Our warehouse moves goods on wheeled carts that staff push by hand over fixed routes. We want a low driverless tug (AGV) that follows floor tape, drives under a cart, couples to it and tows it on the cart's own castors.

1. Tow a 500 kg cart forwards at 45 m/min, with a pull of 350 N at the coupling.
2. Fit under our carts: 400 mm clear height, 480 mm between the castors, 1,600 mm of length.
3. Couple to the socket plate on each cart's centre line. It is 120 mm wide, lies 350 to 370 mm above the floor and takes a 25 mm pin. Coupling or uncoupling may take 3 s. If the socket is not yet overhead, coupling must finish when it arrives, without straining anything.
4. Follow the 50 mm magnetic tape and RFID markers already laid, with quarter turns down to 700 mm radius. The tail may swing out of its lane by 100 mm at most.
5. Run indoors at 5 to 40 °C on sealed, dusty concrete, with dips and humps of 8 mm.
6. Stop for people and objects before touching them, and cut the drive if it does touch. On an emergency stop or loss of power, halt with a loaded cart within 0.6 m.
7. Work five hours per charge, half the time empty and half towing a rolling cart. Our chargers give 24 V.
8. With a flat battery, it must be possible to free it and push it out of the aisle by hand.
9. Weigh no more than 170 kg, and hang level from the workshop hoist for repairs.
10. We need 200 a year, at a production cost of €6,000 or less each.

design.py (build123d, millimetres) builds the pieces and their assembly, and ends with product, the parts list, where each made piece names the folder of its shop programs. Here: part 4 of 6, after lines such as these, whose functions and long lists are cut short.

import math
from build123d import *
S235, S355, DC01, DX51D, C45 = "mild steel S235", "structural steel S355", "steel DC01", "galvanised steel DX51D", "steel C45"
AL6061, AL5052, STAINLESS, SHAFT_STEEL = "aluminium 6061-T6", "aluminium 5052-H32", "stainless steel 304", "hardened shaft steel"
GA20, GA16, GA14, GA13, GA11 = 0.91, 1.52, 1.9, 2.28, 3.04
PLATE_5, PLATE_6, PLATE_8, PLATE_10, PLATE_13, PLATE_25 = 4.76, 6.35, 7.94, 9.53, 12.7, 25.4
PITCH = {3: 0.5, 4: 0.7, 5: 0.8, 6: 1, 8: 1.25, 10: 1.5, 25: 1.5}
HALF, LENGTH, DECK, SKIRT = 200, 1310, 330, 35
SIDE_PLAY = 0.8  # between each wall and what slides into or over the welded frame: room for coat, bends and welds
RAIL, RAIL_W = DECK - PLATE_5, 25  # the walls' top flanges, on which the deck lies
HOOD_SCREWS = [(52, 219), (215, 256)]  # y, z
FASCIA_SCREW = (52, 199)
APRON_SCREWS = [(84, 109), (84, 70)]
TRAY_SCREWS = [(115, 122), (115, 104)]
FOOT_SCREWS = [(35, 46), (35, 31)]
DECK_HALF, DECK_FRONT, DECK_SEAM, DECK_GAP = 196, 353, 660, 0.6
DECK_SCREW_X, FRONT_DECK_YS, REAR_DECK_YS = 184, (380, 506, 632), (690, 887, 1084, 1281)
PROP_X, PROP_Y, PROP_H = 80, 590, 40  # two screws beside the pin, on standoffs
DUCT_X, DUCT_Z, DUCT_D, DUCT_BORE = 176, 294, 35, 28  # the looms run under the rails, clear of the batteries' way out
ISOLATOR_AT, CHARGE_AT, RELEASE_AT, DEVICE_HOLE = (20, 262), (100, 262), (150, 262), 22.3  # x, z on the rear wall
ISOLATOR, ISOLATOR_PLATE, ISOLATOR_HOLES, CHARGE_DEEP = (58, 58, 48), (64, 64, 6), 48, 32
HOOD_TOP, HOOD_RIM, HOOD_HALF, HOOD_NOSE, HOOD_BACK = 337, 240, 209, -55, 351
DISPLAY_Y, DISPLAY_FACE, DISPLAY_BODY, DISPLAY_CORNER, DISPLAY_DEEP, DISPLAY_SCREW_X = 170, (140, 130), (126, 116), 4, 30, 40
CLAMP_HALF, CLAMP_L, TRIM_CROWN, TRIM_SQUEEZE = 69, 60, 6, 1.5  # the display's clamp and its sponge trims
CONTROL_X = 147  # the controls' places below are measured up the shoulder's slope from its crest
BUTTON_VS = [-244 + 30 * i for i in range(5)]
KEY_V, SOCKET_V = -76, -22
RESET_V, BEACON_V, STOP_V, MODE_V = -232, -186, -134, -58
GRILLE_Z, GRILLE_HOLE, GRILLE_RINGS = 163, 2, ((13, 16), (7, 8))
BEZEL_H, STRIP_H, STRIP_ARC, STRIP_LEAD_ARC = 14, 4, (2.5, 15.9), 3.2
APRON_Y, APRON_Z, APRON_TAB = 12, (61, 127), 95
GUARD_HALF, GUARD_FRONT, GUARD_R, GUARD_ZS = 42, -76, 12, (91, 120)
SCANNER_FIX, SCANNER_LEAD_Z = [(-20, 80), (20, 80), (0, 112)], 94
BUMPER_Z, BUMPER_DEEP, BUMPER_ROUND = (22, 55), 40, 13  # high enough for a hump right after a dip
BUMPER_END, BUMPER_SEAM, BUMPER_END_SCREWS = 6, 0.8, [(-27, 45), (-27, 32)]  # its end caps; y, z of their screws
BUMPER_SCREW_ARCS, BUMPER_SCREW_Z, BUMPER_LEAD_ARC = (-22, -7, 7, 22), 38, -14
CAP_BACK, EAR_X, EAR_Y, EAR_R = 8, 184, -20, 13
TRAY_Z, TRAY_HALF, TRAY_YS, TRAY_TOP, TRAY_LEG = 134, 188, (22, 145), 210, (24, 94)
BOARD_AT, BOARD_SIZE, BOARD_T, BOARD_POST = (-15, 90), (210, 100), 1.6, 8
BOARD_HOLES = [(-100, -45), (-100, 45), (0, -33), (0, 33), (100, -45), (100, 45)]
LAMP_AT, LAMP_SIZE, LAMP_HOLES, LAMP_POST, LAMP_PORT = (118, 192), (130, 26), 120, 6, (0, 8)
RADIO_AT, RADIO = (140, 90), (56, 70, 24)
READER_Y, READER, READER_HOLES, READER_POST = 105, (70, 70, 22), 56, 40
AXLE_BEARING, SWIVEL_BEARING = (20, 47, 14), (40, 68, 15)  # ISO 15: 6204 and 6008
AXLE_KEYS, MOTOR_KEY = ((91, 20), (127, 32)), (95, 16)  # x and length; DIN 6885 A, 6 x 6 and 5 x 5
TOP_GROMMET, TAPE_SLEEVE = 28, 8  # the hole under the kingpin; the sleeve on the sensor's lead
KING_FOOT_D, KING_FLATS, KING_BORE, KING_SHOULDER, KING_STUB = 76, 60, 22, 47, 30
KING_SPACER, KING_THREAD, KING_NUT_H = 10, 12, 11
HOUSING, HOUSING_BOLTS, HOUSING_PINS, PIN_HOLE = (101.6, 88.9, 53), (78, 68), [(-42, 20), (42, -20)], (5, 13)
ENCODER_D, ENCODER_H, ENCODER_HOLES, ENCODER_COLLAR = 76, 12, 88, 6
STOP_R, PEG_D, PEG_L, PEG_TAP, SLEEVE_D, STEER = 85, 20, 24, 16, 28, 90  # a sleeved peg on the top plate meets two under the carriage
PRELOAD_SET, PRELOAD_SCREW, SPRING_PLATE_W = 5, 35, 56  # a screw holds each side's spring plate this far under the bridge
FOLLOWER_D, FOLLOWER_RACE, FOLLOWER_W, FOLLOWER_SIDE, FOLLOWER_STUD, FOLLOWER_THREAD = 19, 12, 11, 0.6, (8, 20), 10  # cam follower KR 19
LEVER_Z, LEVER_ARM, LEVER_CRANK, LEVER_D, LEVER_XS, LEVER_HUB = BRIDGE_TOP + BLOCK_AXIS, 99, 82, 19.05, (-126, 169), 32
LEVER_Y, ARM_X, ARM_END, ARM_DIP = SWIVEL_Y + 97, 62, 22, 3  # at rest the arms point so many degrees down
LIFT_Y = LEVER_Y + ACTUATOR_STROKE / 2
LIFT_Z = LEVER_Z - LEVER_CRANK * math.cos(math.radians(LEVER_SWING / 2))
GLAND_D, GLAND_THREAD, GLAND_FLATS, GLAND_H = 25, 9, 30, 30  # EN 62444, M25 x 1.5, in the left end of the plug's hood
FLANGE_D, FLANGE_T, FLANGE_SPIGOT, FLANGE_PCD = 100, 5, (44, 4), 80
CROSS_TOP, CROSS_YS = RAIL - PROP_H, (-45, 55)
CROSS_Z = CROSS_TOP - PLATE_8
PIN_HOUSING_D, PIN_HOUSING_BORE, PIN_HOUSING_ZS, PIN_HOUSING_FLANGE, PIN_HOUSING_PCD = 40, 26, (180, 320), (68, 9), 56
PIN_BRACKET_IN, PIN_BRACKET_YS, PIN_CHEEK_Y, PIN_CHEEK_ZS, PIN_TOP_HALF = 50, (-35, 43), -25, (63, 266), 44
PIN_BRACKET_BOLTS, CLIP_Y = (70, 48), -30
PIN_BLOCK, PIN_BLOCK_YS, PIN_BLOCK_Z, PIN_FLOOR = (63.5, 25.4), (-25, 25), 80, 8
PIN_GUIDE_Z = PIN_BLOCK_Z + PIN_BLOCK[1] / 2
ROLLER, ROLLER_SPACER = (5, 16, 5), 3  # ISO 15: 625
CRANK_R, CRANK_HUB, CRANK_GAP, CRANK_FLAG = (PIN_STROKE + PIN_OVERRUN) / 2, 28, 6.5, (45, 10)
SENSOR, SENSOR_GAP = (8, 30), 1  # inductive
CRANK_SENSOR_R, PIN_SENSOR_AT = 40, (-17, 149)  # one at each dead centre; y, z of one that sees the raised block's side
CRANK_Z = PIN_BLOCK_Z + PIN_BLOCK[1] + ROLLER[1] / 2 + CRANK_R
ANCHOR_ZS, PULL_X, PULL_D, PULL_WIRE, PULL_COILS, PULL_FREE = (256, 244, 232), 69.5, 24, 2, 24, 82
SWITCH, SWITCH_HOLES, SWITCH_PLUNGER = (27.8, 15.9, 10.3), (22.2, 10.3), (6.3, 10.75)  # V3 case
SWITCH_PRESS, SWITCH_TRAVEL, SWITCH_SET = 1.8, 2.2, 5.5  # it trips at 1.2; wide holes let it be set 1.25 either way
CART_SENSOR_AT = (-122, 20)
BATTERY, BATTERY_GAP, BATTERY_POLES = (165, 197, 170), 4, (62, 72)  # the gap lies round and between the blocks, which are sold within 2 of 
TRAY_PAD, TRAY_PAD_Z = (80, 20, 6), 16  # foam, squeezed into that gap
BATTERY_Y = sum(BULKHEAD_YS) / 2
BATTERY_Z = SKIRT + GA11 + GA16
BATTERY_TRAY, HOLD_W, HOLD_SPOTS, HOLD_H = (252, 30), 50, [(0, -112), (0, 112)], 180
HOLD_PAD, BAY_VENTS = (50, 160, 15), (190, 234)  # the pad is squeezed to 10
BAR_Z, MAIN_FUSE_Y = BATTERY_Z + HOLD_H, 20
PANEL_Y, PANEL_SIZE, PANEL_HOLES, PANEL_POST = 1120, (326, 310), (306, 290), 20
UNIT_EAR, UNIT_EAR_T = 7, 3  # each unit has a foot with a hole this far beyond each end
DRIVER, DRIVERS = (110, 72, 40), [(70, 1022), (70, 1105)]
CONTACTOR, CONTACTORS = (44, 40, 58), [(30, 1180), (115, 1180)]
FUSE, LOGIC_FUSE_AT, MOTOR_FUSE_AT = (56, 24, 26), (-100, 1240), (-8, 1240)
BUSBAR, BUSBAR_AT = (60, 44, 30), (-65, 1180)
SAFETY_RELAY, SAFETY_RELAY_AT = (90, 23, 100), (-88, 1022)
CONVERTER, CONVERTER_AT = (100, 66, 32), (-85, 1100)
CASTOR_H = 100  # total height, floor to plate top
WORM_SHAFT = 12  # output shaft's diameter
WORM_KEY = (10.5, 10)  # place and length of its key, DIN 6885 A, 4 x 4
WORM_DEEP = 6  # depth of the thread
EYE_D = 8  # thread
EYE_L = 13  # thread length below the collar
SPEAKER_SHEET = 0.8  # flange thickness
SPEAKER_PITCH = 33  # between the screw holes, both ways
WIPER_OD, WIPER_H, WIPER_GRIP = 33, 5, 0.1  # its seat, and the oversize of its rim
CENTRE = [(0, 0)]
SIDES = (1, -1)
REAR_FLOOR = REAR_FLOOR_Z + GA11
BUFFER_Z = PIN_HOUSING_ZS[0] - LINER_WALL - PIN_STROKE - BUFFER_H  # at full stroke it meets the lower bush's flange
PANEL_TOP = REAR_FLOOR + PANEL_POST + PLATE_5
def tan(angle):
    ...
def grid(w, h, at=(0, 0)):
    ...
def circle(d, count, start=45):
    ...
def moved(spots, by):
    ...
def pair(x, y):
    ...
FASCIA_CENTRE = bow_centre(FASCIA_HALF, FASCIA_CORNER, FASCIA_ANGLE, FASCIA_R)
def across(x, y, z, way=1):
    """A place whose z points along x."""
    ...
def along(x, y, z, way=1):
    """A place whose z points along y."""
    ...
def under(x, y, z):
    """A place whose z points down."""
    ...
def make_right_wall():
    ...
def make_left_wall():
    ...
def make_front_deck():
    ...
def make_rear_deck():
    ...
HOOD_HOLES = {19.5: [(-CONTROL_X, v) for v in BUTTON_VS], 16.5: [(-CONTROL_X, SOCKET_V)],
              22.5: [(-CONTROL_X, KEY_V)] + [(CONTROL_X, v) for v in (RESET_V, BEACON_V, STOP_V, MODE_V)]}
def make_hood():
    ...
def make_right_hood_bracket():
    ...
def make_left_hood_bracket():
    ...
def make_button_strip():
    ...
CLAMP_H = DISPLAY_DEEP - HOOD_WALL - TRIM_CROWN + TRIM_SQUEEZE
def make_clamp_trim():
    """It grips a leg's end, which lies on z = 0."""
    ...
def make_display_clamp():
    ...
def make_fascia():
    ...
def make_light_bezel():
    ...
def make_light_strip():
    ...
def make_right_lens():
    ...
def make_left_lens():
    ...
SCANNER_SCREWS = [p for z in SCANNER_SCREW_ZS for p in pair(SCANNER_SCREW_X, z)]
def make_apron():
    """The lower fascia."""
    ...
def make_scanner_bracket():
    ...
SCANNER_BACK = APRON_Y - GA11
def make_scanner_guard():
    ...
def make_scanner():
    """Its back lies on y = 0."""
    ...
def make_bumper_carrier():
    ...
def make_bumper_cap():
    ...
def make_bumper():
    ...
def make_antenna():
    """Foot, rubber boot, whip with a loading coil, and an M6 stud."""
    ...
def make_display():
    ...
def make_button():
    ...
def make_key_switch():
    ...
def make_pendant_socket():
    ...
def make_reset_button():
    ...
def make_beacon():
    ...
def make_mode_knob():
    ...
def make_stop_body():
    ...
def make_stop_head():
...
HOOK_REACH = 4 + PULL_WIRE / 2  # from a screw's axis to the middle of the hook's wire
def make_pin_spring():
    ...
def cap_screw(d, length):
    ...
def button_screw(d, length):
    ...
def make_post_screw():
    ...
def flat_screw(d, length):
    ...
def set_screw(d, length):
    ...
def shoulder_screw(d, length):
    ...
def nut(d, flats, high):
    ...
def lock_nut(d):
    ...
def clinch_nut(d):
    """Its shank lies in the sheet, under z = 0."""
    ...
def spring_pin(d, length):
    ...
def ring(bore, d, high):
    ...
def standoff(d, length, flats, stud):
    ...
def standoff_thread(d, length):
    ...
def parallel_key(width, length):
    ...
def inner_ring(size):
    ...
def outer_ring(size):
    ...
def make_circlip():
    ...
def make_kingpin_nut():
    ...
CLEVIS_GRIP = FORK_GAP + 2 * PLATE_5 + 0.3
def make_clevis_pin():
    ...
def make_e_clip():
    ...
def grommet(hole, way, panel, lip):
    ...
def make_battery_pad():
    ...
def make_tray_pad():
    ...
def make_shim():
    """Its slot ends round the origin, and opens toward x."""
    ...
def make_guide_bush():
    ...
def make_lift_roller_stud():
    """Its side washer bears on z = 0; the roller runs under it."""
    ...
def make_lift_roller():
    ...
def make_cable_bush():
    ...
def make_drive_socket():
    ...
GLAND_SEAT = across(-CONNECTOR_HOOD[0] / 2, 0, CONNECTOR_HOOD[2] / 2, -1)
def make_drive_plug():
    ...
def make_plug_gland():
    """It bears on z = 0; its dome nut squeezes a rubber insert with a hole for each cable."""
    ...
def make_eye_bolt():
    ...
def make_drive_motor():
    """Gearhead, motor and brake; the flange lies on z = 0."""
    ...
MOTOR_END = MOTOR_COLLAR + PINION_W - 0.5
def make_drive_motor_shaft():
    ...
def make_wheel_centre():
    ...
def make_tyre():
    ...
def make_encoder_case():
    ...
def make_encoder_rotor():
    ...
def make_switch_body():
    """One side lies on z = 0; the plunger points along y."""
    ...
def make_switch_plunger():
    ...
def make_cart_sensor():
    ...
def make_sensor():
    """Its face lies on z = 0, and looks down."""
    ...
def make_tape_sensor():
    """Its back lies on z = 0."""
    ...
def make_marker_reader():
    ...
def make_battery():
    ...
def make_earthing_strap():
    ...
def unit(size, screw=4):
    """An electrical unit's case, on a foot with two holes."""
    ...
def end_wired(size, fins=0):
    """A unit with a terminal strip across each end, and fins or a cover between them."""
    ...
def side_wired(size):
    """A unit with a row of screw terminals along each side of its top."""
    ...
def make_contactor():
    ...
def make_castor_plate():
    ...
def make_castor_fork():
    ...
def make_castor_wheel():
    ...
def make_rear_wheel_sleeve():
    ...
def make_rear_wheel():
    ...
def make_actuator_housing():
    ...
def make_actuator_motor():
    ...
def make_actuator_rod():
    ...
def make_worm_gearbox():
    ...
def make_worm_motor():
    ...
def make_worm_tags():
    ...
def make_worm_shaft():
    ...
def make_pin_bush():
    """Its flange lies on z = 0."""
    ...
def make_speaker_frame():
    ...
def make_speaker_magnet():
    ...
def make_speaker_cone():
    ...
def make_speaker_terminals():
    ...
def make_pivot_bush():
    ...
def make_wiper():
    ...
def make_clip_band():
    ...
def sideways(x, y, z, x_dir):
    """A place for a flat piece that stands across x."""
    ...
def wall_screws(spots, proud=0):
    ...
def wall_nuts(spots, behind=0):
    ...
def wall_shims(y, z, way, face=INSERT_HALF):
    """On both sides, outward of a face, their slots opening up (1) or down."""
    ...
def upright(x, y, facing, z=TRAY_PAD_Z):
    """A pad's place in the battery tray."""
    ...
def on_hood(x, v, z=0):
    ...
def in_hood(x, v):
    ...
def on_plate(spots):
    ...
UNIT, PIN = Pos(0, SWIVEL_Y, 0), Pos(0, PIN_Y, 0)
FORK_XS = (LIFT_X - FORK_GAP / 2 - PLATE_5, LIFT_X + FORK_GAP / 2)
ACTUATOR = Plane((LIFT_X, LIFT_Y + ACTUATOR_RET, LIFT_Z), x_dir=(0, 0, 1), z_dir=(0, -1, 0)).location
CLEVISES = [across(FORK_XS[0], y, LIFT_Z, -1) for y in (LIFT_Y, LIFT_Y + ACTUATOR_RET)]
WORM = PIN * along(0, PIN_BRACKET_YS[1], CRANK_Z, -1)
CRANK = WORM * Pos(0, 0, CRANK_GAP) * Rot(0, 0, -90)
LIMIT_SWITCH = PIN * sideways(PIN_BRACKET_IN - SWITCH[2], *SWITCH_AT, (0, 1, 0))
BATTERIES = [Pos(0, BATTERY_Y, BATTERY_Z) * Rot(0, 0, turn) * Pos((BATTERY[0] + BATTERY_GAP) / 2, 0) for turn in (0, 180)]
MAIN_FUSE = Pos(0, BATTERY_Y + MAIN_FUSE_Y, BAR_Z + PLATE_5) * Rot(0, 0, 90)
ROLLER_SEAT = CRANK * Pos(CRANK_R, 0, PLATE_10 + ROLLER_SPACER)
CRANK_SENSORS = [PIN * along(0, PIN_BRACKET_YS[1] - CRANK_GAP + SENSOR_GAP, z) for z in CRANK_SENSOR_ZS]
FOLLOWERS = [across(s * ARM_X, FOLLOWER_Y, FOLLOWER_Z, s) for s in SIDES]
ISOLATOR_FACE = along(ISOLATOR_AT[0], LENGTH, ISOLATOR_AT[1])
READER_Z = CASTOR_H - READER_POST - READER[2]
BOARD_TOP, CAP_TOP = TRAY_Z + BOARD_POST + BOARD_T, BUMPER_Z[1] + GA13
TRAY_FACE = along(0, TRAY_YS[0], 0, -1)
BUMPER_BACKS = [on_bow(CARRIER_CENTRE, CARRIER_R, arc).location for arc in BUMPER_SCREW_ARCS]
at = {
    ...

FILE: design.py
    "Arm nut": [f * Pos(0, 0, PLATE_10 + 1.6) for f in FOLLOWERS],
    "Lever shaft": [across(LEVER_XS[0], LEVER_Y, LEVER_Z)],
    "Lever arm": [sideways(x, LEVER_Y, LEVER_Z, (0, -1, -tan(ARM_DIP))) for x in (ARM_X, -ARM_X - PLATE_10)],
    "Lever crank": [sideways(x, LEVER_Y, LEVER_Z, (0, LIFT_Y - LEVER_Y, LIFT_Z - LEVER_Z)) for x in FORK_XS],
    "Actuator housing": [ACTUATOR],
    "Actuator motor": [ACTUATOR],
    "Actuator rod": [ACTUATOR],
    "Clevis pin": CLEVISES,
    "Clevis clip": [c * Pos(0, 0, -CLEVIS_GRIP - 0.73) for c in CLEVISES],
    # Tow pin
    "Pin bracket": [PIN],
    "Pin bracket washer": [PIN * Pos(x, y, CROSS_TOP) for x, y in grid(*PIN_BRACKET_BOLTS)],
    "Pin bracket screw": [PIN * Pos(x, y, CROSS_TOP + 1.6) for x, y in grid(*PIN_BRACKET_BOLTS)],
    "Pin bracket nut": [PIN * under(x, y, CROSS_Z - PLATE_5) for x, y in grid(*PIN_BRACKET_BOLTS)],
    "Pin housing": [PIN * Pos(0, 0, CROSS_TOP)],
    "Pin housing screw": [PIN * Pos(x, y, CROSS_TOP + PIN_HOUSING_FLANGE[1]) for x, y in circle(PIN_HOUSING_PCD, 4, 0)],
    "Pin bush": [PIN * under(0, 0, PIN_HOUSING_ZS[0]), PIN * Pos(0, 0, PIN_HOUSING_ZS[1])],
    "Tow pin": [PIN * Pos(0, 0, PIN_BLOCK_Z + PIN_FLOOR)],
    "Pin block": [PIN * Pos(0, 0, PIN_BLOCK_Z)],
    "Pin buffer": [PIN * Pos(0, 0, BUFFER_Z)],
    "Pin end screw": [PIN * under(0, 0, PIN_BLOCK_Z)],
    "Pin guide screw": [PIN * across(s * PIN_BLOCK[0] / 2, 0, PIN_GUIDE_Z, s) for s in SIDES],
    "Anchor screw": [PIN * across(s * PIN_BRACKET_OUT, 0, ANCHOR_ZS[0], s) for s in SIDES],
    "Anchor nut": [PIN * across(s * PIN_BRACKET_IN, 0, ANCHOR_ZS[0], -s) for s in SIDES],
    "Pin spring": [PIN * Pos(s * PULL_X, 0, PIN_GUIDE_Z - HOOK_REACH) * Rot(0, 0, 90) for s in SIDES],
    "Pin gearbox": [WORM],
    "Pin motor": [WORM],
    "Pin motor tags": [WORM],
    "Pin motor shaft": [WORM],
    "Pin motor screw": [WORM * Pos(x, z - CRANK_Z, PLATE_5) for x, z in WORM_BOLTS],
    "Pin crank": [CRANK],
    "Crank key": [CRANK * Pos(WORM_SHAFT / 2 - KEYWAY_DEEP[4], 0, WORM_KEY[0] - CRANK_GAP)],
    "Crank set screw": [CRANK * along(0, WORM_SHAFT / 2 + 8, PLATE_10 / 2)],
    "Crank sensor": CRANK_SENSORS,
    "Crank sensor nut": [PIN * along(0, PIN_BRACKET_YS[1], z) for z in CRANK_SENSOR_ZS],
    "Pin sensor": [PIN * across(PIN_BLOCK[0] / 2 + SENSOR_GAP, *PIN_SENSOR_AT)],
    "Pin sensor nut": [PIN * across(PIN_BRACKET_OUT, *PIN_SENSOR_AT)],
    "Roller spacer": [CRANK * Pos(CRANK_R, 0, PLATE_10)],
    "Roller inner": [ROLLER_SEAT],
    "Roller": [ROLLER_SEAT],
    "Roller screw": [ROLLER_SEAT * Pos(0, 0, ROLLER[2])],
    "Limit switch": [LIMIT_SWITCH],
    "Limit switch plunger": [LIMIT_SWITCH * Pos(0, -SWITCH_PRESS, 0)],
    "Switch washer": [PIN * across(PIN_BRACKET_OUT, y, z) for y, z in SWITCH_BOLTS],
    "Switch screw": [PIN * across(PIN_BRACKET_OUT + 0.8, y, z) for y, z in SWITCH_BOLTS],
    "Switch nut": [PIN * across(PIN_BRACKET_IN - SWITCH[2], y, z, -1) for y, z in SWITCH_BOLTS],
    "Cart sensor": [PIN * Pos(*CART_SENSOR_AT, CROSS_TOP)],
    "Cart sensor nut": [PIN * under(*CART_SENSOR_AT, CROSS_Z)],
    # Batteries and power electrics
    "Battery tray": [Pos(0, BATTERY_Y, SKIRT + GA11)],
    "Battery": BATTERIES,
    "Tray pad": [*[upright(s * TRAY_LIPS[0], 0, (-s, 0)) for s in SIDES], *[upright(i * BATTERY[0] / 2, s * TRAY_LIPS[1], (0, -s)) for i in SIDES for s in SIDES],
                 upright(TRAY_PAD[2] / 2, 0, (-1, 0), TRAY_PAD[1] / 2)],  # on each lip; the last stands on the floor between the blocks
    "Battery nut": [under(x, BATTERY_Y + y, SKIRT) for x, y in HOLD_SPOTS],
    "Battery standoff": [Pos(x, BATTERY_Y + y, BATTERY_Z) for x, y in HOLD_SPOTS],
    "Battery bar": [Pos(0, BATTERY_Y, BAR_Z)],
    "Battery pad": [Pos(0, BATTERY_Y, BAR_Z - HOLD_PAD[2])],
    "Battery screw": [Pos(x, BATTERY_Y + y, BAR_Z + PLATE_5) for x, y in HOLD_SPOTS],
    "Main fuse": [MAIN_FUSE],
    "Fuse screw": [MAIN_FUSE * Pos(x, y, UNIT_EAR_T) for x, y in unit_holes(FUSE)],
    "Plate standoff": [Pos(x, y, REAR_FLOOR) for x, y in grid(*PANEL_HOLES, (0, PANEL_Y))],
    "Electrical plate": [Pos(0, PANEL_Y, PANEL_TOP - PLATE_5)],
    "Plate screw": [Pos(x, y, PANEL_TOP) for x, y in grid(*PANEL_HOLES, (0, PANEL_Y))],
    "Motor driver": on_plate(DRIVERS),
    "Contactor": on_plate(CONTACTORS),
    "Logic fuse": on_plate([LOGIC_FUSE_AT]),
    "Motor fuse": on_plate([MOTOR_FUSE_AT]),
    "Distribution block": on_plate([BUSBAR_AT]),
    "Safety relay": on_plate([SAFETY_RELAY_AT]),
    "Converter": on_plate([CONVERTER_AT]),
    "Unit screw": [Pos(x, y, PANEL_TOP + UNIT_EAR_T) for x, y in UNIT_BOLTS],
    "Isolator": [ISOLATOR_FACE * Pos(0, 0, -GA11)],
    "Isolator knob": [ISOLATOR_FACE],
    "Isolator screw": [ISOLATOR_FACE * Pos(x, y, ISOLATOR_PLATE[2]) for x, y in ISOLATOR_BOLTS],
    "Charge socket": [along(CHARGE_AT[0], LENGTH, CHARGE_AT[1])],
    "Charge socket nut": [along(CHARGE_AT[0], LENGTH - GA11, CHARGE_AT[1], -1)],
    "Release switch": [along(RELEASE_AT[0], LENGTH, RELEASE_AT[1])],
    "Release switch nut": [along(RELEASE_AT[0], LENGTH - GA11, RELEASE_AT[1], -1)],
    # Nose
    "Reader standoff": [under(x, y, CASTOR_H) for x, y in READER_BOLTS],
    "Marker reader": [Pos(0, READER_Y, READER_Z)],
    "Reader screw": [under(x, y, READER_Z) for x, y in READER_BOLTS],
    "Nose tray": [Pos()],
    "Tray nut": wall_nuts(TRAY_SCREWS, SIDE_PLAY + GA11),
    "Tray screw": wall_screws(TRAY_SCREWS),
    "Tray shim": wall_shims(*TRAY_SCREWS[0], -1),
    "Board standoff": [Pos(x, y, TRAY_Z) for x, y in moved(BOARD_HOLES, BOARD_AT)],
    "Control board": [Pos(*BOARD_AT, TRAY_Z + BOARD_POST)],
    "Lamp standoff": [TRAY_FACE * Pos(x, z) for x, z in LAMP_BOLTS],
    "Lamp board": [TRAY_FACE * Pos(x, z, LAMP_POST) for x, z in pair(*LAMP_AT)],
    "Board screw": [Pos(x, y, BOARD_TOP) for x, y in moved(BOARD_HOLES, BOARD_AT)] + [TRAY_FACE * Pos(x, z, LAMP_POST + BOARD_T) for x, z in LAMP_BOLTS],
    "Speaker frame": [TRAY_FACE * Pos(0, GRILLE_Z)],
    "Speaker magnet": [TRAY_FACE * Pos(0, GRILLE_Z)],
    "Speaker cone": [TRAY_FACE * Pos(0, GRILLE_Z)],
    "Speaker terminals": [TRAY_FACE * Pos(0, GRILLE_Z)],
    "Speaker screw": [TRAY_FACE * Pos(x, z, SPEAKER_SHEET) for x, z in grid(SPEAKER_PITCH, SPEAKER_PITCH, (0, GRILLE_Z))],
    "Radio": [Pos(*RADIO_AT, TRAY_Z)],
    "Radio screw": [Pos(x, y, TRAY_Z + UNIT_EAR_T) for x, y in unit_holes(RADIO, RADIO_AT)],
    "Apron": [Pos(0, APRON_Y, 0)],
    "Apron nut": wall_nuts(APRON_SCREWS, SIDE_PLAY + GA13),
    "Apron screw": wall_screws(APRON_SCREWS),
    "Scanner bracket": [Pos(0, APRON_Y, 0)],
    "Scanner guard": [Pos(0, SCANNER_BACK, z) for z in GUARD_ZS],
    "Scanner": [Pos(0, SCANNER_BACK, 0)],
    "Scanner screw": [along(x, APRON_Y, z) for x, z in SCANNER_FIX],
    "Scanner bracket screw": [along(x, SCANNER_BACK, z, -1) for x, z in SCANNER_SCREWS],
    "Bumper carrier": [Pos()],
    "Bumper cap": [Pos(0, 0, BUMPER_Z[1])],
    "Bumper": [Pos()],
    "Bumper screw": [b * Pos(0, BUMPER_SCREW_Z, -GA11) * Rot(180, 0, 0) for b in BUMPER_BACKS],
    "Bumper end screw": wall_screws(BUMPER_END_SCREWS),
    "Cap screw": [Pos(EAR_X, EAR_Y, CAP_TOP)],
    "Foot nut": wall_nuts(FOOT_SCREWS, SIDE_PLAY + GA11),
    "Foot screw": wall_screws(FOOT_SCREWS),
    "Antenna": [Pos(-EAR_X, EAR_Y, CAP_TOP)],
    "Fascia": [Pos()],
    "Fascia screw": wall_screws([FASCIA_SCREW], SIDE_PLAY + GA14),
    "Fascia shim": wall_shims(*HOOD_SCREWS[0], -1, HALF),
    "Light bezel": [Pos()],
    "Light strip": [Pos(0, FASCIA_CENTRE) * Rot(0, 0, s * sum(STRIP_ARC) / 2) * Pos(0, -FASCIA_CENTRE) for s in SIDES],
    "Right lens": [Pos()],
    "Left lens": [Pos()],
    # Hood and deck
    "Hood": [Pos()],
    "Right hood bracket": [Pos()],
    "Left hood bracket": [Pos()],
    "Hood nut": wall_nuts(HOOD_SCREWS, SIDE_PLAY + GA13),
    "Hood screw": wall_screws(HOOD_SCREWS[:1], SIDE_PLAY + GA14) + wall_screws(HOOD_SCREWS[1:]),

    "Display": [Pos(0, DISPLAY_Y, HOOD_TOP)],
    "Display clamp": [Pos(0, DISPLAY_Y, HOOD_TOP - DISPLAY_DEEP)],
    "Clamp trim": [Pos(x, y, HOOD_TOP - DISPLAY_DEEP + CLAMP_H) for x, y in pair(CLAMP_HALF - GA16 / 2, DISPLAY_Y)],
    "Display screw": [under(x, y, HOOD_TOP - DISPLAY_DEEP - GA16) for x, y in pair(DISPLAY_SCREW_X, DISPLAY_Y)],
    "Button strip": [on_hood(-CONTROL_X, BUTTON_VS[2])],
    "Button": [on_hood(-CONTROL_X, v, GA20) for v in BUTTON_VS],
    "Button nut": [in_hood(-CONTROL_X, v) for v in BUTTON_VS],
    "Key switch": [on_hood(-CONTROL_X, KEY_V)],
    "Pendant socket": [on_hood(-CONTROL_X, SOCKET_V)],
    "Socket nut": [in_hood(-CONTROL_X, SOCKET_V)],
    "Reset button": [on_hood(CONTROL_X, RESET_V)],
    "Beacon": [on_hood(CONTROL_X, BEACON_V)],
    "Stop button": [on_hood(CONTROL_X, STOP_V)],
    "Stop button head": [on_hood(CONTROL_X, STOP_V)],
    "Mode knob": [on_hood(CONTROL_X, MODE_V)],
    "Control nut": [in_hood(x, v) for x, v in HOOD_HOLES[22.5]],
    "Deck standoff": [Pos(x, y, CROSS_TOP) for x, y in pair(PROP_X, PROP_Y)],
    "Front deck": [PIN * Pos(0, 0, RAIL)],
    "Rear deck": [Pos(0, DECK_SEAM, RAIL)],
    "Deck screw": [Pos(x, y, DECK) for row in FRONT_DECK_YS + REAR_DECK_YS for x, y in pair(DECK_SCREW_X, row)],
    "Deck prop screw": [Pos(x, y, DECK) for x, y in pair(PROP_X, PROP_Y)],
    "Pin flange": [PIN * Pos(0, 0, DECK)],
    "Wiper": [PIN * Pos(0, 0, DECK + FLANGE_T - WIPER_H)],
    "Flange screw": [PIN * Pos(x, y, DECK + FLANGE_T) for x, y in circle(FLANGE_PCD, 4)],
}


def copies(name, piece):
    return [place * piece for place in at[name]]


if __name__ == "__main__":
    assembly = Compound(children=[
        *copies("Right wall", make_right_wall()),  # Right wall
        *copies("Left wall", make_left_wall()),  # Left wall
        *copies("Rail nut", clinch_nut(5)),  # Rail nut
        *copies("Fascia nut", clinch_nut(5)),  # Fascia nut
        *copies("Bulkhead", make_bulkhead()),  # Bulkhead
        *copies("Rear wall", make_rear_wall()),  # Rear wall
        *copies("Nose wall", make_nose_wall()),  # Nose wall
        *copies("Castor seat", make_castor_seat()),  # Castor seat
        *copies("Nose beam", make_nose_beam()),  # Nose beam
        *copies("Battery floor", make_battery_floor()),  # Battery floor
        *copies("Rear floor", make_rear_floor()),  # Rear floor
        *copies("Floor nut", clinch_nut(5)),  # Floor nut
        *copies("Bridge", make_bridge()),  # Bridge
        *copies("Crossmember", make_crossmember()),  # Crossmember
        *copies("Actuator lug", make_actuator_lug()),  # Actuator lug
        *copies("Eye bolt", make_eye_bolt()),  # Eye bolt
        *copies("Grommet", grommet(DUCT_D, DUCT_BORE, GA11, 2)),  # Grommet
        *copies("Loom clip", make_clip_band()),  # Loom clip
        *copies("Clip screw", button_screw(5, 10)),  # Clip screw
        *copies("Earthing strap", make_earthing_strap()),  # Earthing strap
        *copies("Strap screw", button_screw(5, 10)),  # Strap screw
        *copies("Strap nut", clinch_nut(5)),  # Strap nut
        *copies("Castor plate", make_castor_plate()),  # Castor plate
        *copies("Castor fork", make_castor_fork()),  # Castor fork
        *copies("Castor wheel", make_castor_wheel()),  # Castor wheel
        *copies("Castor screw", button_screw(8, 12)),  # Castor screw
        *copies("Rear axle", make_rear_axle()),  # Rear axle
        *copies("Rear wheel sleeve", make_rear_wheel_sleeve()),  # Rear wheel sleeve
        *copies("Rear wheel", make_rear_wheel()),  # Rear wheel
        *copies("Rear axle screw", button_screw(8, 20)),  # Rear axle screw
        *copies("Rear axle shim", make_shim()),  # Rear axle shim
        *copies("Side plate", make_side_plate()),  # Side plate
        *copies("Hub", make_hub()),  # Hub
        *copies("Hub screw", cap_screw(6, 16)),  # Hub screw
        *copies("Axle", make_axle()),  # Axle
        *copies("Axle bearing inner", inner_ring(AXLE_BEARING)),  # Axle bearing inner
        *copies("Axle bearing outer", outer_ring(AXLE_BEARING)),  # Axle bearing outer
        *copies("Circlip", make_circlip()),  # Circlip
        *copies("Drive motor", make_drive_motor()),  # Drive motor
        *copies("Drive motor shaft", make_drive_motor_shaft()),  # Drive motor shaft
        *copies("Motor screw", button_screw(6, 20)),  # Motor screw
        *copies("Pinion key", parallel_key(5, MOTOR_KEY[1])),  # Pinion key
        *copies("Pinion", make_pinion()),  # Pinion
        *copies("Pinion washer", ring(6.4, 17, 3)),  # Pinion washer
        *copies("Pinion lock washer", ring(6.5, 10.8, 1.8)),  # Pinion lock washer
        *copies("Pinion screw", button_screw(6, 16)),  # Pinion screw
        *copies("Gear key", parallel_key(6, AXLE_KEYS[0][1])),  # Gear key
        *copies("Wheel key", parallel_key(6, AXLE_KEYS[1][1])),  # Wheel key
        *copies("Wheel gear", make_wheel_gear()),  # Wheel gear
        *copies("Wheel centre", make_wheel_centre()),  # Wheel centre
        *copies("Tyre", make_tyre()),  # Tyre
        *copies("Wheel washer", ring(8.4, 26, 5)),  # Wheel washer
        *copies("Wheel lock washer", ring(8.7, 13.5, 2.5)),  # Wheel lock washer
        *copies("Wheel screw", button_screw(8, 20)),  # Wheel screw
        *copies("Base plate", make_base_plate()),  # Base plate
        *copies("Base screw", button_screw(5, 16)),  # Base screw
        *copies("Gear pan", make_gear_pan()),  # Gear pan
        *copies("Pan screw", button_screw(4, 8)),  # Pan screw
        *copies("Top plate", make_top_plate()),  # Top plate
        *copies("Top screw", cap_screw(5, 16)),  # Top screw
        *copies("Gear guard", make_gear_guard()),  # Gear guard
        *copies("Guard screw", button_screw(4, 8)),  # Guard screw
        *copies("Tape bracket", make_tape_bracket()),  # Tape bracket
        *copies("Tape bracket screw", button_screw(5, 12)),  # Tape bracket screw
        *copies("Tape sensor", make_tape_sensor()),  # Tape sensor
        *copies("Tape sensor washer", ring(4.3, 9, 0.8)),  # Tape sensor washer
        *copies("Tape sensor screw", button_screw(4, 35)),  # Tape sensor screw
        *copies("Top grommet", grommet(TOP_GROMMET, KING_BORE, PLATE_6, 1)),  # Top grommet
        *copies("Pivot block", make_pivot_block()),  # Pivot block
        *copies("Pivot bush", make_pivot_bush()),  # Pivot bush
        *copies("Block screw", cap_screw(6, 30)),  # Block screw
        *copies("Kingpin", make_kingpin()),  # Kingpin
        *copies("Trunnion", shoulder_screw(12, 20)),  # Trunnion
        *copies("Swivel bearing inner", inner_ring(SWIVEL_BEARING)),  # Swivel bearing inner
        *copies("Swivel bearing outer", outer_ring(SWIVEL_BEARING)),  # Swivel bearing outer
        *copies("Bearing spacer", make_bearing_spacer()),  # Bearing spacer
        *copies("Outer spacer", make_outer_spacer()),  # Outer spacer
        *copies("Kingpin nut", make_kingpin_nut()),  # Kingpin nut
        *copies("Cable bush", make_cable_bush()),  # Cable bush
        *copies("Swivel housing", make_swivel_housing()),  # Swivel housing
        *copies("Housing pin", spring_pin(PIN_HOLE[0], 20)),  # Housing pin
        *copies("Housing screw", cap_screw(6, 60)),  # Housing screw
        *copies("Encoder case", make_encoder_case()),  # Encoder case
        *copies("Encoder rotor", make_encoder_rotor()),  # Encoder rotor
        *copies("Encoder screw", cap_screw(4, 10)),  # Encoder screw
        *copies("Encoder set screw", set_screw(4, 5)),  # Encoder set screw
        *copies("Carriage", make_carriage()),  # Carriage
        *copies("Stop peg", make_stop_peg()),  # Stop peg
        *copies("Peg screw", flat_screw(8, 20)),  # Peg screw
        *copies("Peg sleeve", ring(PEG_D - 0.4, SLEEVE_D, PEG_L - 2)),  # Peg sleeve
        *copies("Post", make_post()),  # Post
        *copies("Post screw", make_post_screw()),  # Post screw
        *copies("Spring seat", ring(25.5, 42, 2)),  # Spring seat
        *copies("Wheel spring", make_wheel_spring()),  # Wheel spring
        *copies("Spring plate", make_spring_plate()),  # Spring plate
        *copies("Preload screw", set_screw(8, PRELOAD_SCREW)),  # Preload screw
        *copies("Preload nut", nut(8, 13, 6.8)),  # Preload nut
        *copies("Guide housing", make_guide_housing()),  # Guide housing
        *copies("Guide bush", make_guide_bush()),  # Guide bush
        *copies("Guide screw", cap_screw(5, 16)),  # Guide screw
        *copies("Drive socket", make_drive_socket()),  # Drive socket
        *copies("Drive plug", make_drive_plug()),  # Drive plug
        *copies("Plug gland", make_plug_gland()),  # Plug gland
        *copies("Drive socket screw", button_screw(4, 10)),  # Drive socket screw
        *copies("Stirrup", make_stirrup()),  # Stirrup
        *copies("Stirrup tie", make_stirrup_tie()),  # Stirrup tie
        *copies("Hanger screw", shoulder_screw(8, 10)),  # Hanger screw
        *copies("Lift roller stud", make_lift_roller_stud()),  # Lift roller stud
        *copies("Lift roller", make_lift_roller()),  # Lift roller
        *copies("Arm washer", ring(8.4, 16, 1.6)),  # Arm washer
        *copies("Arm nut", nut(8, 13, 6.8)),  # Arm nut
        *copies("Lever shaft", make_lever_shaft()),  # Lever shaft
        *copies("Lever arm", make_lever_arm()),  # Lever arm
        *copies("Lever crank", make_lever_crank()),  # Lever crank
        *copies("Actuator housing", make_actuator_housing()),  # Actuator housing
        *copies("Actuator motor", make_actuator_motor()),  # Actuator motor
        *copies("Actuator rod", make_actuator_rod()),  # Actuator rod
        *copies("Clevis pin", make_clevis_pin()),  # Clevis pin
        *copies("Clevis clip", make_e_clip()),  # Clevis clip
        *copies("Pin bracket", make_pin_bracket()),  # Pin bracket
        *copies("Pin bracket washer", ring(6.4, 12, 1.6)),  # Pin bracket washer
        *copies("Pin bracket screw", cap_screw(6, 20)),  # Pin bracket screw
        *copies("Pin bracket nut", clinch_nut(6)),  # Pin bracket nut
        *copies("Pin housing", make_pin_housing()),  # Pin housing
        *copies("Pin housing screw", cap_screw(6, 16)),  # Pin housing screw
        *copies("Pin bush", make_pin_bush()),  # Pin bush
        *copies("Tow pin", make_tow_pin()),  # Tow pin
        *copies("Pin block", make_pin_block()),  # Pin block
        *copies("Pin buffer", make_pin_buffer()),  # Pin buffer
        *copies("Pin end screw", cap_screw(8, 20)),  # Pin end screw
        *copies("Pin guide screw", shoulder_screw(8, 50)),  # Pin guide screw
        *copies("Anchor screw", shoulder_screw(8, 30)),  # Anchor screw
        *copies("Anchor nut", nut(6, 10, 5.2)),  # Anchor nut
        *copies("Pin spring", make_pin_spring()),  # Pin spring
        *copies("Pin gearbox", make_worm_gearbox()),  # Pin gearbox
        *copies("Pin motor", make_worm_motor()),  # Pin motor
        *copies("Pin motor tags", make_worm_tags()),  # Pin motor tags
        *copies("Pin motor shaft", make_worm_shaft()),  # Pin motor shaft
        *copies("Pin motor screw", flat_screw(4, 10)),  # Pin motor screw
        *copies("Pin crank", make_pin_crank()),  # Pin crank
        *copies("Crank key", parallel_key(4, WORM_KEY[1])),  # Crank key
        *copies("Crank set screw", set_screw(4, 8)),  # Crank set screw
        *copies("Crank sensor", make_sensor()),  # Crank sensor
        *copies("Crank sensor nut", nut(8, 13, 4)),  # Crank sensor nut
        *copies("Pin sensor", make_sensor()),  # Pin sensor
        *copies("Pin sensor nut", nut(8, 13, 4)),  # Pin sensor nut
        *copies("Roller spacer", ring(5.3, 8, ROLLER_SPACER)),  # Roller spacer
        *copies("Roller inner", inner_ring(ROLLER)),  # Roller inner
        *copies("Roller", outer_ring(ROLLER)),  # Roller
        *copies("Roller screw", cap_screw(5, 16)),  # Roller screw
        *copies("Limit switch", make_switch_body()),  # Limit switch
        *copies("Limit switch plunger", make_switch_plunger()),  # Limit switch plunger
        *copies("Switch washer", ring(3.2, 9, 0.8)),  # Switch washer
        *copies("Switch screw", button_screw(3, 20)),  # Switch screw
        *copies("Switch nut", lock_nut(3)),  # Switch nut
        *copies("Cart sensor", make_cart_sensor()),  # Cart sensor
        *copies("Cart sensor nut", nut(12, 17, 4)),  # Cart sensor nut
        *copies("Battery tray", make_battery_tray()),  # Battery tray
        *copies("Battery", make_battery()),  # Battery
        *copies("Tray pad", make_tray_pad()),  # Tray pad
        *copies("Battery nut", lock_nut(6)),  # Battery nut
        *copies("Battery standoff", standoff(6, 180, 10, 15)),  # Battery standoff
        *copies("Battery bar", make_battery_bar()),  # Battery bar
        *copies("Battery pad", make_battery_pad()),  # Battery pad
        *copies("Battery screw", cap_screw(6, 16)),  # Battery screw
        *copies("Main fuse", end_wired(FUSE)),  # Main fuse
        *copies("Fuse screw", button_screw(4, 8)),  # Fuse screw
        *copies("Plate standoff", standoff(5, 20, 8, 6)),  # Plate standoff
        *copies("Electrical plate", make_electrical_plate()),  # Electrical plate
        *copies("Plate screw", button_screw(5, 12)),  # Plate screw
        *copies("Motor driver", end_wired(DRIVER, 10)),  # Motor driver
        *copies("Contactor", make_contactor()),  # Contactor
        *copies("Logic fuse", end_wired(FUSE)),  # Logic fuse
        *copies("Motor fuse", end_wired(FUSE)),  # Motor fuse
        *copies("Distribution block", side_wired(BUSBAR)),  # Distribution block
        *copies("Safety relay", side_wired(SAFETY_RELAY)),  # Safety relay
        *copies("Converter", end_wired(CONVERTER, 9)),  # Converter
        *copies("Unit screw", button_screw(4, 8)),  # Unit screw
        *copies("Isolator", make_isolator()),  # Isolator
        *copies("Isolator knob", make_isolator_knob()),  # Isolator knob
        *copies("Isolator screw", button_screw(4, 16)),  # Isolator screw
        *copies("Charge socket", make_charge_socket()),  # Charge socket
        *copies("Charge socket nut", nut(22, 27, 5)),  # Charge socket nut
        *copies("Release switch", make_key_switch()),  # Release switch
        *copies("Release switch nut", nut(22, 27, 5)),  # Release switch nut
        *copies("Reader standoff", standoff(4, 40, 7, 8)),  # Reader standoff
        *copies("Marker reader", make_marker_reader()),  # Marker reader
        *copies("Reader screw", cap_screw(4, 30)),  # Reader screw
        *copies("Nose tray", make_nose_tray()),  # Nose tray
        *copies("Tray nut", clinch_nut(5)),  # Tray nut
        *copies("Tray screw", button_screw(5, 10)),  # Tray screw
        *copies("Tray shim", make_shim()),  # Tray shim
        *copies("Board standoff", standoff(3, 8, 5.5, 6)),  # Board standoff
        *copies("Control board", make_control_board()),  # Control board
        *copies("Lamp standoff", standoff(3, 6, 5.5, 6)),  # Lamp standoff
        *copies("Lamp board", make_lamp_board()),  # Lamp board
        *copies("Board screw", cap_screw(3, 6)),  # Board screw
        *copies("Speaker frame", make_speaker_frame()),  # Speaker frame
        *copies("Speaker magnet", make_speaker_magnet()),  # Speaker magnet
        *copies("Speaker cone", make_speaker_cone()),  # Speaker cone
        *copies("Speaker terminals", make_speaker_terminals()),  # Speaker terminals
        *copies("Speaker screw", cap_screw(3, 6)),  # Speaker screw
        *copies("Radio", unit(RADIO, 3)),  # Radio
        *copies("Radio screw", cap_screw(3, 6)),  # Radio screw
        *copies("Apron", make_apron()),  # Apron
        *copies("Apron nut", clinch_nut(5)),  # Apron nut
        *copies("Apron screw", button_screw(5, 10)),  # Apron screw
        *copies("Scanner bracket", make_scanner_bracket()),  # Scanner bracket
        *copies("Scanner guard", make_scanner_guard()),  # Scanner guard
        *copies("Scanner", make_scanner()),  # Scanner
        *copies("Scanner screw", cap_screw(4, 10)),  # Scanner screw
        *copies("Scanner bracket screw", button_screw(5, 16)),  # Scanner bracket screw
        *copies("Bumper carrier", make_bumper_carrier()),  # Bumper carrier
        *copies("Bumper cap", make_bumper_cap()),  # Bumper cap
        *copies("Bumper", make_bumper()),  # Bumper
        *copies("Bumper screw", button_screw(6, 12)),  # Bumper screw
        *copies("Bumper end screw", button_screw(4, 8)),  # Bumper end screw
        *copies("Cap screw", cap_screw(6, 12)),  # Cap screw
        *copies("Foot nut", clinch_nut(5)),  # Foot nut
        *copies("Foot screw", button_screw(5, 10)),  # Foot screw
        *copies("Antenna", make_antenna()),  # Antenna
        *copies("Fascia", make_fascia()),  # Fascia
        *copies("Fascia screw", button_screw(5, 10)),  # Fascia screw
        *copies("Fascia shim", make_shim()),  # Fascia shim
        *copies("Light bezel", make_light_bezel()),  # Light bezel
        *copies("Light strip", make_light_strip()),  # Light strip
        *copies("Right lens", make_right_lens()),  # Right lens
        *copies("Left lens", make_left_lens()),  # Left lens
        *copies("Hood", make_hood()),  # Hood
        *copies("Right hood bracket", make_right_hood_bracket()),  # Right hood bracket
        *copies("Left hood bracket", make_left_hood_bracket()),  # Left hood bracket
        *copies("Hood nut", clinch_nut(5)),  # Hood nut
        *copies("Hood screw", button_screw(5, 12)),  # Hood screw
        *copies("Display", make_display()),  # Display
        *copies("Display clamp", make_display_clamp()),  # Display clamp
        *copies("Clamp trim", make_clamp_trim()),  # Clamp trim
        *copies("Display screw", button_screw(4, 8)),  # Display screw
        *copies("Button strip", make_button_strip()),  # Button strip
        *copies("Button", make_button()),  # Button
        *copies("Button nut", nut(19, 22, 3)),  # Button nut
        *copies("Key switch", make_key_switch()),  # Key switch
        *copies("Pendant socket", make_pendant_socket()),  # Pendant socket
        *copies("Socket nut", nut(16, 19, 3)),  # Socket nut
        *copies("Reset button", make_reset_button()),  # Reset button
        *copies("Beacon", make_beacon()),  # Beacon
        *copies("Stop button", make_stop_body()),  # Stop button
        *copies("Stop button head", make_stop_head()),  # Stop button head
        *copies("Mode knob", make_mode_knob()),  # Mode knob
        *copies("Control nut", nut(22, 27, 5)),  # Control nut
        *copies("Deck standoff", standoff(6, 40, 10, 8)),  # Deck standoff
        *copies("Front deck", make_front_deck()),  # Front deck
        *copies("Rear deck", make_rear_deck()),  # Rear deck
        *copies("Deck screw", flat_screw(5, 12)),  # Deck screw
        *copies("Deck prop screw", button_screw(6, 12)),  # Deck prop screw
        *copies("Pin flange", make_pin_flange()),  # Pin flange
        *copies("Wiper", make_wiper()),  # Wiper
        *copies("Flange screw", flat_screw(4, 10)),  # Flange screw
    ])

    def each(*names):
        """Copies by name: a piece's name stands for all of its copies."""
        return [c for n in names for c in ([f"{n}-{i + 1}" for i in range(len(at[n]))] if n in at else [n])]

    def half(k, *names):
        """The copies in the right (0) or left (1) half of the drive unit."""
        return [c for n in names for c in each(n)[k * len(at[n]) // 2:(k + 1) * len(at[n]) // 2]]

    def xyz(v):
        return [round(c, 4) for c in Vector(v)]

    def spot(place, *local):
        return xyz((place * Pos(*local)).position)

    def axis_of(copy):
        name, _, number = copy.rpartition("-")
        return xyz(Plane(at[name][int(number) - 1]).z_dir)

    def male(d, z0, z1, pitch=None):
        return {"male": True, "d": d, "pitch": pitch or PITCH[d], "from": [0, 0, z0], "to": [0, 0, z1]}

    def female(d, z0, z1, pitch=None):
        return {**male(d, z0, z1, pitch), "male": False}

    def blind(d, depth, spots, plane):
        return [{"male": False, "d": d, "pitch": PITCH[d], "from": spot(plane.location, u, v, 0), "to": spot(plane.location, u, v, -depth)} for u, v in spots]

    def standoff_threads(d, length, stud):
        return [male(d, 0, -stud), female(d, length, length - standoff_thread(d, length))]

    BUMPER_THREADS = blind(6, 12, pair(EAR_X, EAR_Y), Plane.XY.offset(BUMPER_Z[1])) + [t for b in BUMPER_BACKS for t in blind(6, 12, CENTRE, Plane(b * under(0, BUMPER_SCREW_Z, 0)))]
    BUMPER_THREADS += [t for place in at["Bumper end screw"] for t in blind(4, 10, CENTRE, Plane(place))]
    WHITE, BLACK, ZINC = "#e4e5da paint", "black paint", "zinc steel"
    pieces = {
        "Right wall": {"folder": "right_wall", "material": S235, "finish": WHITE},
        "Left wall": {"folder": "left_wall", "material": S235, "finish": WHITE},
        "Rail nut": {"bought": "CLINCH M5"},
        "Fascia nut": {"bought": "CLINCH M5"},
        "Bulkhead": {"folder": "bulkhead", "material": S235, "finish": WHITE},
        "Rear wall": {"folder": "rear_wall", "material": S235, "finish": WHITE},
        "Nose wall": {"folder": "nose_wall", "material": S235, "finish": WHITE},
        "Castor seat": {"folder": "castor_seat", "material": S235, "finish": WHITE},
        "Nose beam": {"folder": "nose_beam", "material": S235, "finish": WHITE},
        "Battery floor": {"folder": "battery_floor", "material": S235, "finish": WHITE},
        "Rear floor": {"folder": "rear_floor", "material": S235, "finish": WHITE},
        "Floor nut": {"bought": "CLINCH M5"},
        "Bridge": {"folder": "bridge", "material": S235, "finish": WHITE},
        "Crossmember": {"folder": "crossmember", "material": S235, "finish": WHITE},
        "Actuator lug": {"folder": "actuator_lug", "material": S235, "finish": WHITE},
        "Eye bolt": {"bought": "eye bolt DIN580 M8, 140 kg, steel C15E, zinc-plated", "material": "forged steel C15E", "finish": "zinc steel", "grams": 47, "threads": [male(EYE_D, 0, -EYE_L)]},
        "Grommet": {"bought": "rubber grommet 35 x 28 for a 3 mm panel", "material": "rubber", "finish": "black rubber"},
        "Loom clip": {"bought": "nylon P-clip 25 x 12, hole 5.3", "material": "PA6", "finish": "black plastic"},
        "Clip screw": {"bought": "ISO7380 M5x10", "finish": "stainless steel"},
        "Earthing strap": {"bought": "antistatic earthing strap, conductive rubber 24 x 3", "material": "rubber", "finish": "black rubber"},
        "Strap screw": {"bought": "ISO7380 M5x10", "finish": "stainless steel"},
        "Strap nut": {"bought": "CLINCH M5"},
        "Castor plate": {"bought": "swivel castor, top plate 77 x 67, 75 x 25 polyurethane, 75 kg", "material": "zinc steel", "finish": "zinc steel", "grams": 153},
        "Castor fork": {"bought": "swivel castor, top plate 77 x 67, 75 x 25 polyurethane, 75 kg", "material": "zinc steel", "finish": "zinc steel", "grams": 194},
        "Castor wheel": {"bought": "swivel castor, top plate 77 x 67, 75 x 25 polyurethane, 75 kg", "material": "polyurethane", "finish": "dark grey plastic", "grams": 87},
        "Castor screw": {"bought": "ISO7380 M8x12", "finish": "stainless steel"},
        "Rear axle": {"folder": "rear_axle", "material": S355, "finish": ZINC},
        "Rear wheel sleeve": {"bought": "polyurethane wheel 125 x 36 on two sealed ball bearings, bore 15, hub 44, 200 kg", "material": "bearing steel", "finish": "steel", "grams": 58},
        "Rear wheel": {"bought": "polyurethane wheel 125 x 36 on two sealed ball bearings, bore 15, hub 44, 200 kg", "material": "polyurethane", "finish": "black rubber", "grams": 420},
        "Rear axle screw": {"bought": "ISO7380 M8x20", "finish": "stainless steel"},
        "Rear axle shim": {"bought": "slotted shim 24 x 35 x 0.8, slot 8.5, laminated to peel", "material": "stainless steel 304", "finish": "stainless steel"},
        "Side plate": {"folder": "side_plate", "material": AL6061, "finish": "aluminium"},
        "Hub": {"folder": "hub", "material": AL6061, "finish": "aluminium"},
        "Hub screw": {"bought": "ISO4762 M6x16"},
        "Axle": {"folder": "axle", "material": C45, "finish": "ground steel"},
        "Axle bearing inner": {"bought": "BEARING 6204"},
        "Axle bearing outer": {"bought": "BEARING 6204"},
        "Circlip": {"bought": "bore circlip DIN 472 47 x 1.75, groove 49.5 x 1.85", "material": "spring steel", "finish": "blackened steel", "flexible": True},
        "Drive motor": {"bought": "brushless gear motor 24 V 200 W 3000 rpm, 25:1, 13 N m, flange 90, with Hall sensors and 1 N m spring brake", "material": "aluminium and steel", "finish": "black paint", "grams": 3300, "threads": blind(6, 12, MOTOR_BOLTS, Plane.XY)},
        "Drive motor shaft": {"bought": "brushless gear motor 24 V 200 W 3000 rpm, 25:1, 13 N m, flange 90, with Hall sensors and 1 N m spring brake", "material": "steel", "finish": "steel", "grams": 110, "threads": blind(6, 14, CENTRE, Plane.XY.offset(MOTOR_END))},
        "Motor screw": {"bought": "ISO7380 M6x20", "finish": "stainless steel"},
        "Pinion key": {"bought": "parallel key DIN 6885 A 5 x 5 x 16", "material": "steel C45", "finish": "steel"},
        "Pinion": {"folder": "pinion", "material": C45, "finish": "blackened steel"},
        "Pinion washer": {"bought": "hardened thick washer DIN 7349 M6, 6.4 x 17 x 3", "material": "steel C45", "finish": "zinc steel"},
        "Pinion lock washer": {"bought": "wedge lock washer pair M6, DIN 25201", "material": "steel", "finish": "zinc steel"},
        "Pinion screw": {"bought": "ISO7380 M6x16", "finish": "stainless steel"},
        "Gear key": {"bought": "parallel key DIN 6885 A 6 x 6 x 20", "material": "steel C45", "finish": "steel"},
        "Wheel key": {"bought": "parallel key DIN 6885 A 6 x 6 x 32", "material": "steel C45", "finish": "steel"},
        "Wheel gear": {"folder": "wheel_gear", "material": C45, "finish": "blackened steel"},
        "Wheel centre": {"bought": "polyurethane drive wheel 150 x 50, keyed bore 20, cast iron centre, 600 kg", "material": "cast iron", "finish": "grey paint", "grams": 1950},
        "Tyre": {"bought": "polyurethane drive wheel 150 x 50, keyed bore 20, cast iron centre, 600 kg", "material": "polyurethane", "finish": "#b5302a plastic", "grams": 310},
        "Wheel washer": {"bought": "hardened shaft end washer M8, 8.4 x 26 x 5", "material": "steel C45", "finish": "blackened steel"},
        "Wheel lock washer": {"bought": "wedge lock washer pair M8, DIN 25201", "material": "steel", "finish": "zinc steel"},
        "Wheel screw": {"bought": "ISO7380 M8x20", "finish": "stainless steel"},
        "Base plate": {"folder": "base_plate", "material": S235, "finish": ZINC},
        "Base screw": {"bought": "ISO7380 M5x16", "finish": "stainless steel"},
        "Gear pan": {"folder": "gear_pan", "material": DX51D, "finish": ZINC},
        "Pan screw": {"bought": "ISO7380 M4x8", "finish": "stainless steel"},
        "Top plate": {"folder": "top_plate", "material": S235, "finish": ZINC},
        "Top screw": {"bought": "ISO4762 M5x16"},
        "Gear guard": {"folder": "gear_guard", "material": DX51D, "finish": ZINC},
        "Guard screw": {"bought": "ISO7380 M4x8", "finish": "stainless steel"},
        "Tape bracket": {"folder": "tape_bracket", "material": AL5052, "finish": "aluminium"},
        "Tape bracket screw": {"bought": "ISO7380 M5x12", "finish": "stainless steel"},
        "Tape sensor": {"bought": "magnetic tape sensor 165 x 30 x 25, 24 V, RS-485", "material": "aluminium", "finish": "black paint", "grams": 250},
        "Tape sensor washer": {"bought": "ISO7089 M4"},
        "Tape sensor screw": {"bought": "ISO7380 M4x35", "finish": "stainless steel"},
        "Top grommet": {"bought": "rubber grommet 28 x 22 for a 6 mm panel", "material": "rubber", "finish": "black rubber"},
        "Pivot block": {"folder": "pivot_block", "material": AL6061, "finish": "aluminium"},
        "Pivot bush": {"bought": "flanged plain bush 12 x 14 x 15, flange 20, plastic", "material": "acetal (POM)", "finish": "dark grey plastic"},
        "Block screw": {"bought": "ISO4762 M6x30"},
        "Kingpin": {"folder": "kingpin", "material": C45, "finish": "blackened steel"},
        "Trunnion": {"bought": "shoulder screw 12 x 20, M10, ISO 7379, 12.9, with locking patch", "material": "alloy steel 12.9", "finish": "blackened steel", "threads": [male(10, 0, -16)]},
        "Swivel bearing inner": {"bought": "sealed ball bearing 6008-2RS, 40 x 68 x 15", "material": "bearing steel", "finish": "steel", "grams": 70},
        "Swivel bearing outer": {"bought": "sealed ball bearing 6008-2RS, 40 x 68 x 15", "material": "bearing steel", "finish": "steel", "grams": 125},
        "Bearing spacer": {"folder": "bearing_spacer", "material": C45, "finish": "blackened steel"},
        "Outer spacer": {"folder": "outer_spacer", "material": AL6061, "finish": "aluminium"},
        "Kingpin nut": {"bought": "self-locking bearing nut GUK 8, M40 x 1.5, 58 x 11", "material": "steel", "finish": "zinc steel", "grams": 95, "threads": [female(40, 0, KING_NUT_H, 1.5)]},
        "Cable bush": {"bought": "nylon cable bush for a 22 mm bore, 20 inside, flange 28", "material": "PA6", "finish": "black plastic"},
        "Swivel housing": {"folder": "swivel_housing", "material": AL6061, "finish": "aluminium"},
        "Housing pin": {"bought": "slotted spring pin ISO 8752 5 x 20", "material": "spring steel", "finish": "blackened steel"},
        "Housing screw": {"bought": "ISO4762 M6x60"},
        "Encoder case": {"bought": "hollow-shaft absolute encoder, bore 30, 14 bit, 24 V, RS-485", "material": "aluminium", "finish": "black paint", "grams": 110},
        "Encoder rotor": {"bought": "hollow-shaft absolute encoder, bore 30, 14 bit, 24 V, RS-485", "material": "steel", "finish": "steel", "grams": 70, "threads": blind(4, 5, CENTRE, Plane(along(0, 20, ENCODER_H + ENCODER_COLLAR / 2)))},
        "Encoder screw": {"bought": "ISO4762 M4x10"},
        "Encoder set screw": {"bought": "ISO4026 M4x5"},
        "Carriage": {"folder": "carriage", "material": S235, "finish": ZINC},
        "Stop peg": {"folder": "stop_peg", "material": S235, "finish": ZINC},
        "Peg screw": {"bought": "ISO10642 M8x20"},
        "Peg sleeve": {"bought": "buffer sleeve of polyurethane rubber, 90 Shore A, 28 x 22, tight on 20", "material": "rubber", "finish": "#c8a030 rubber"},
        "Post": {"folder": "post", "material": C45, "finish": "ground steel"},
        "Post screw": {"bought": "flanged button head screw ISO 7380-2 M8 x 12, 10.9", "material": "alloy steel 10.9", "finish": "blackened steel", "threads": [male(8, 0, -12)]},
        "Spring seat": {"bought": "machinery washer 25.5 x 42 x 2", "material": "steel", "finish": "zinc steel"},
        "Wheel spring": {"folder": "wheel_spring", "material": "spring steel", "finish": "blackened steel"},
        "Spring plate": {"folder": "spring_plate", "material": S235, "finish": ZINC},
        "Preload screw": {"bought": "ISO4026 M8x35"},
        "Preload nut": {"bought": "ISO4032 M8"},
        "Guide housing": {"folder": "guide_housing", "material": S235, "finish": ZINC},
        "Guide bush": {"bought": "sealed compact linear ball bush KH 2540 PP, 25 x 35 x 40, 1670 N static", "material": "bearing steel", "finish": "steel", "grams": 66},
        "Guide screw": {"bought": "ISO4762 M5x16"},
        "Drive socket": {"bought": "keyed rectangular connector with latch, 6 poles 25 A and 18 poles 5 A, socket housing and hood", "material": "pa6", "finish": "grey plastic", "grams": 60},

        "Drive plug": {"bought": "keyed rectangular connector with latch, 6 poles 25 A and 18 poles 5 A, socket housing and hood", "material": "pa6", "finish": "grey plastic", "grams": 70, "threads": blind(GLAND_D, GLAND_THREAD + 1, CENTRE, Plane(GLAND_SEAT))},
        "Plug gland": {"bought": "cable gland M25 x 1.5, nylon, with a multiple insert for 2 x 8 and 1 x 4 mm", "material": "pa6", "finish": "grey plastic", "grams": 19, "threads": [male(GLAND_D, 0, -GLAND_THREAD)]},
        "Drive socket screw": {"bought": "ISO7380 M4x10", "finish": "stainless steel"},
        "Stirrup": {"folder": "stirrup", "material": S355, "finish": ZINC},
        "Stirrup tie": {"folder": "stirrup_tie", "material": S355, "finish": ZINC},
        "Hanger screw": {"bought": "shoulder screw 8 x 10, M6, ISO 7379, 12.9, with locking patch", "material": "alloy steel 12.9", "finish": "blackened steel", "threads": [male(6, 0, -11)]},
        "Lift roller stud": {"bought": "sealed cam follower KR 19 PP, needle bearing, 19 x 11, stud M8", "material": "bearing steel", "finish": "steel", "grams": 17, "threads": [male(8, FOLLOWER_STUD[1] - FOLLOWER_THREAD, FOLLOWER_STUD[1])]},
        "Lift roller": {"bought": "sealed cam follower KR 19 PP, needle bearing, 19 x 11, stud M8", "material": "bearing steel", "finish": "ground steel", "grams": 13},
        "Arm washer": {"bought": "ISO7089 M8"},
        "Arm nut": {"bought": "ISO4032 M8"},
        "Lever shaft": {"folder": "lever_shaft", "material": S355, "finish": ZINC},
        "Lever arm": {"folder": "lever_arm", "material": S235, "finish": ZINC},
        "Lever crank": {"folder": "lever_crank", "material": S235, "finish": ZINC},
        "Actuator housing": {"bought": "electric linear actuator 24 V 2 A, 2000 N, 5 mm/s, stroke 25, self-locking, with end switches and hand drive", "material": "aluminium and zinc", "finish": "aluminium", "grams": 370},
        "Actuator motor": {"bought": "electric linear actuator 24 V 2 A, 2000 N, 5 mm/s, stroke 25, self-locking, with end switches and hand drive", "material": "steel", "finish": "black paint", "grams": 273},
        "Actuator rod": {"bought": "electric linear actuator 24 V 2 A, 2000 N, 5 mm/s, stroke 25, self-locking, with end switches and hand drive", "material": "stainless steel", "finish": "chrome", "grams": 180},
        "Clevis pin": {"bought": "hardened grooved clevis pin 6 x 34", "material": "alloy steel 42CrMo4", "finish": "blackened steel"},
        "Clevis clip": {"bought": "DIN6799 5"},
        "Pin bracket": {"folder": "pin_bracket", "material": S235, "finish": ZINC},
        "Pin bracket washer": {"bought": "ISO7089 M6"},
        "Pin bracket screw": {"bought": "ISO4762 M6x20"},
        "Pin bracket nut": {"bought": "CLINCH M6"},
        "Pin housing": {"folder": "pin_housing", "material": S235, "finish": ZINC},
        "Pin housing screw": {"bought": "ISO4762 M6x16"},
        "Pin bush": {"bought": "flanged plain bush 25 x 28 x 21.5, flange 35, steel-backed with a PTFE lining", "material": "steel, bronze and PTFE", "finish": "tin", "grams": 23},
        "Tow pin": {"folder": "tow_pin", "material": SHAFT_STEEL, "finish": "ground steel"},
        "Pin block": {"folder": "pin_block", "material": C45, "finish": "blackened steel"},
        "Pin buffer": {"folder": "pin_buffer", "material": "rubber", "finish": "#c8a030 rubber"},
        "Pin end screw": {"bought": "ISO4762 M8x20"},
        "Pin guide screw": {"bought": "shoulder screw 8 x 50, M6, ISO 7379, 12.9, with locking patch", "material": "alloy steel 12.9", "finish": "blackened steel", "threads": [male(6, 0, -11)]},
        "Anchor screw": {"bought": "shoulder screw 8 x 30, M6, ISO 7379, 12.9, with locking patch", "material": "alloy steel 12.9", "finish": "blackened steel", "threads": [male(6, 0, -11)]},
        "Anchor nut": {"bought": "ISO4032 M6"},
        "Pin spring": {"folder": "pin_spring", "material": "spring steel", "finish": "blackened steel"},
        "Pin gearbox": {"bought": "worm gear motor 24 V 1.5 A, 12 rpm, 10 N m, 80 x 56, keyed shaft 12 mm on ball bearings for 500 N", "material": "zinc alloy", "finish": "zinc alloy", "grams": 540, "threads": blind(4, WORM_DEEP, [(x, z - CRANK_Z) for x, z in WORM_BOLTS], Plane.XY)},
        "Pin motor": {"bought": "worm gear motor 24 V 1.5 A, 12 rpm, 10 N m, 80 x 56, keyed shaft 12 mm on ball bearings for 500 N", "material": "nickel steel", "finish": "nickel", "grams": 380},
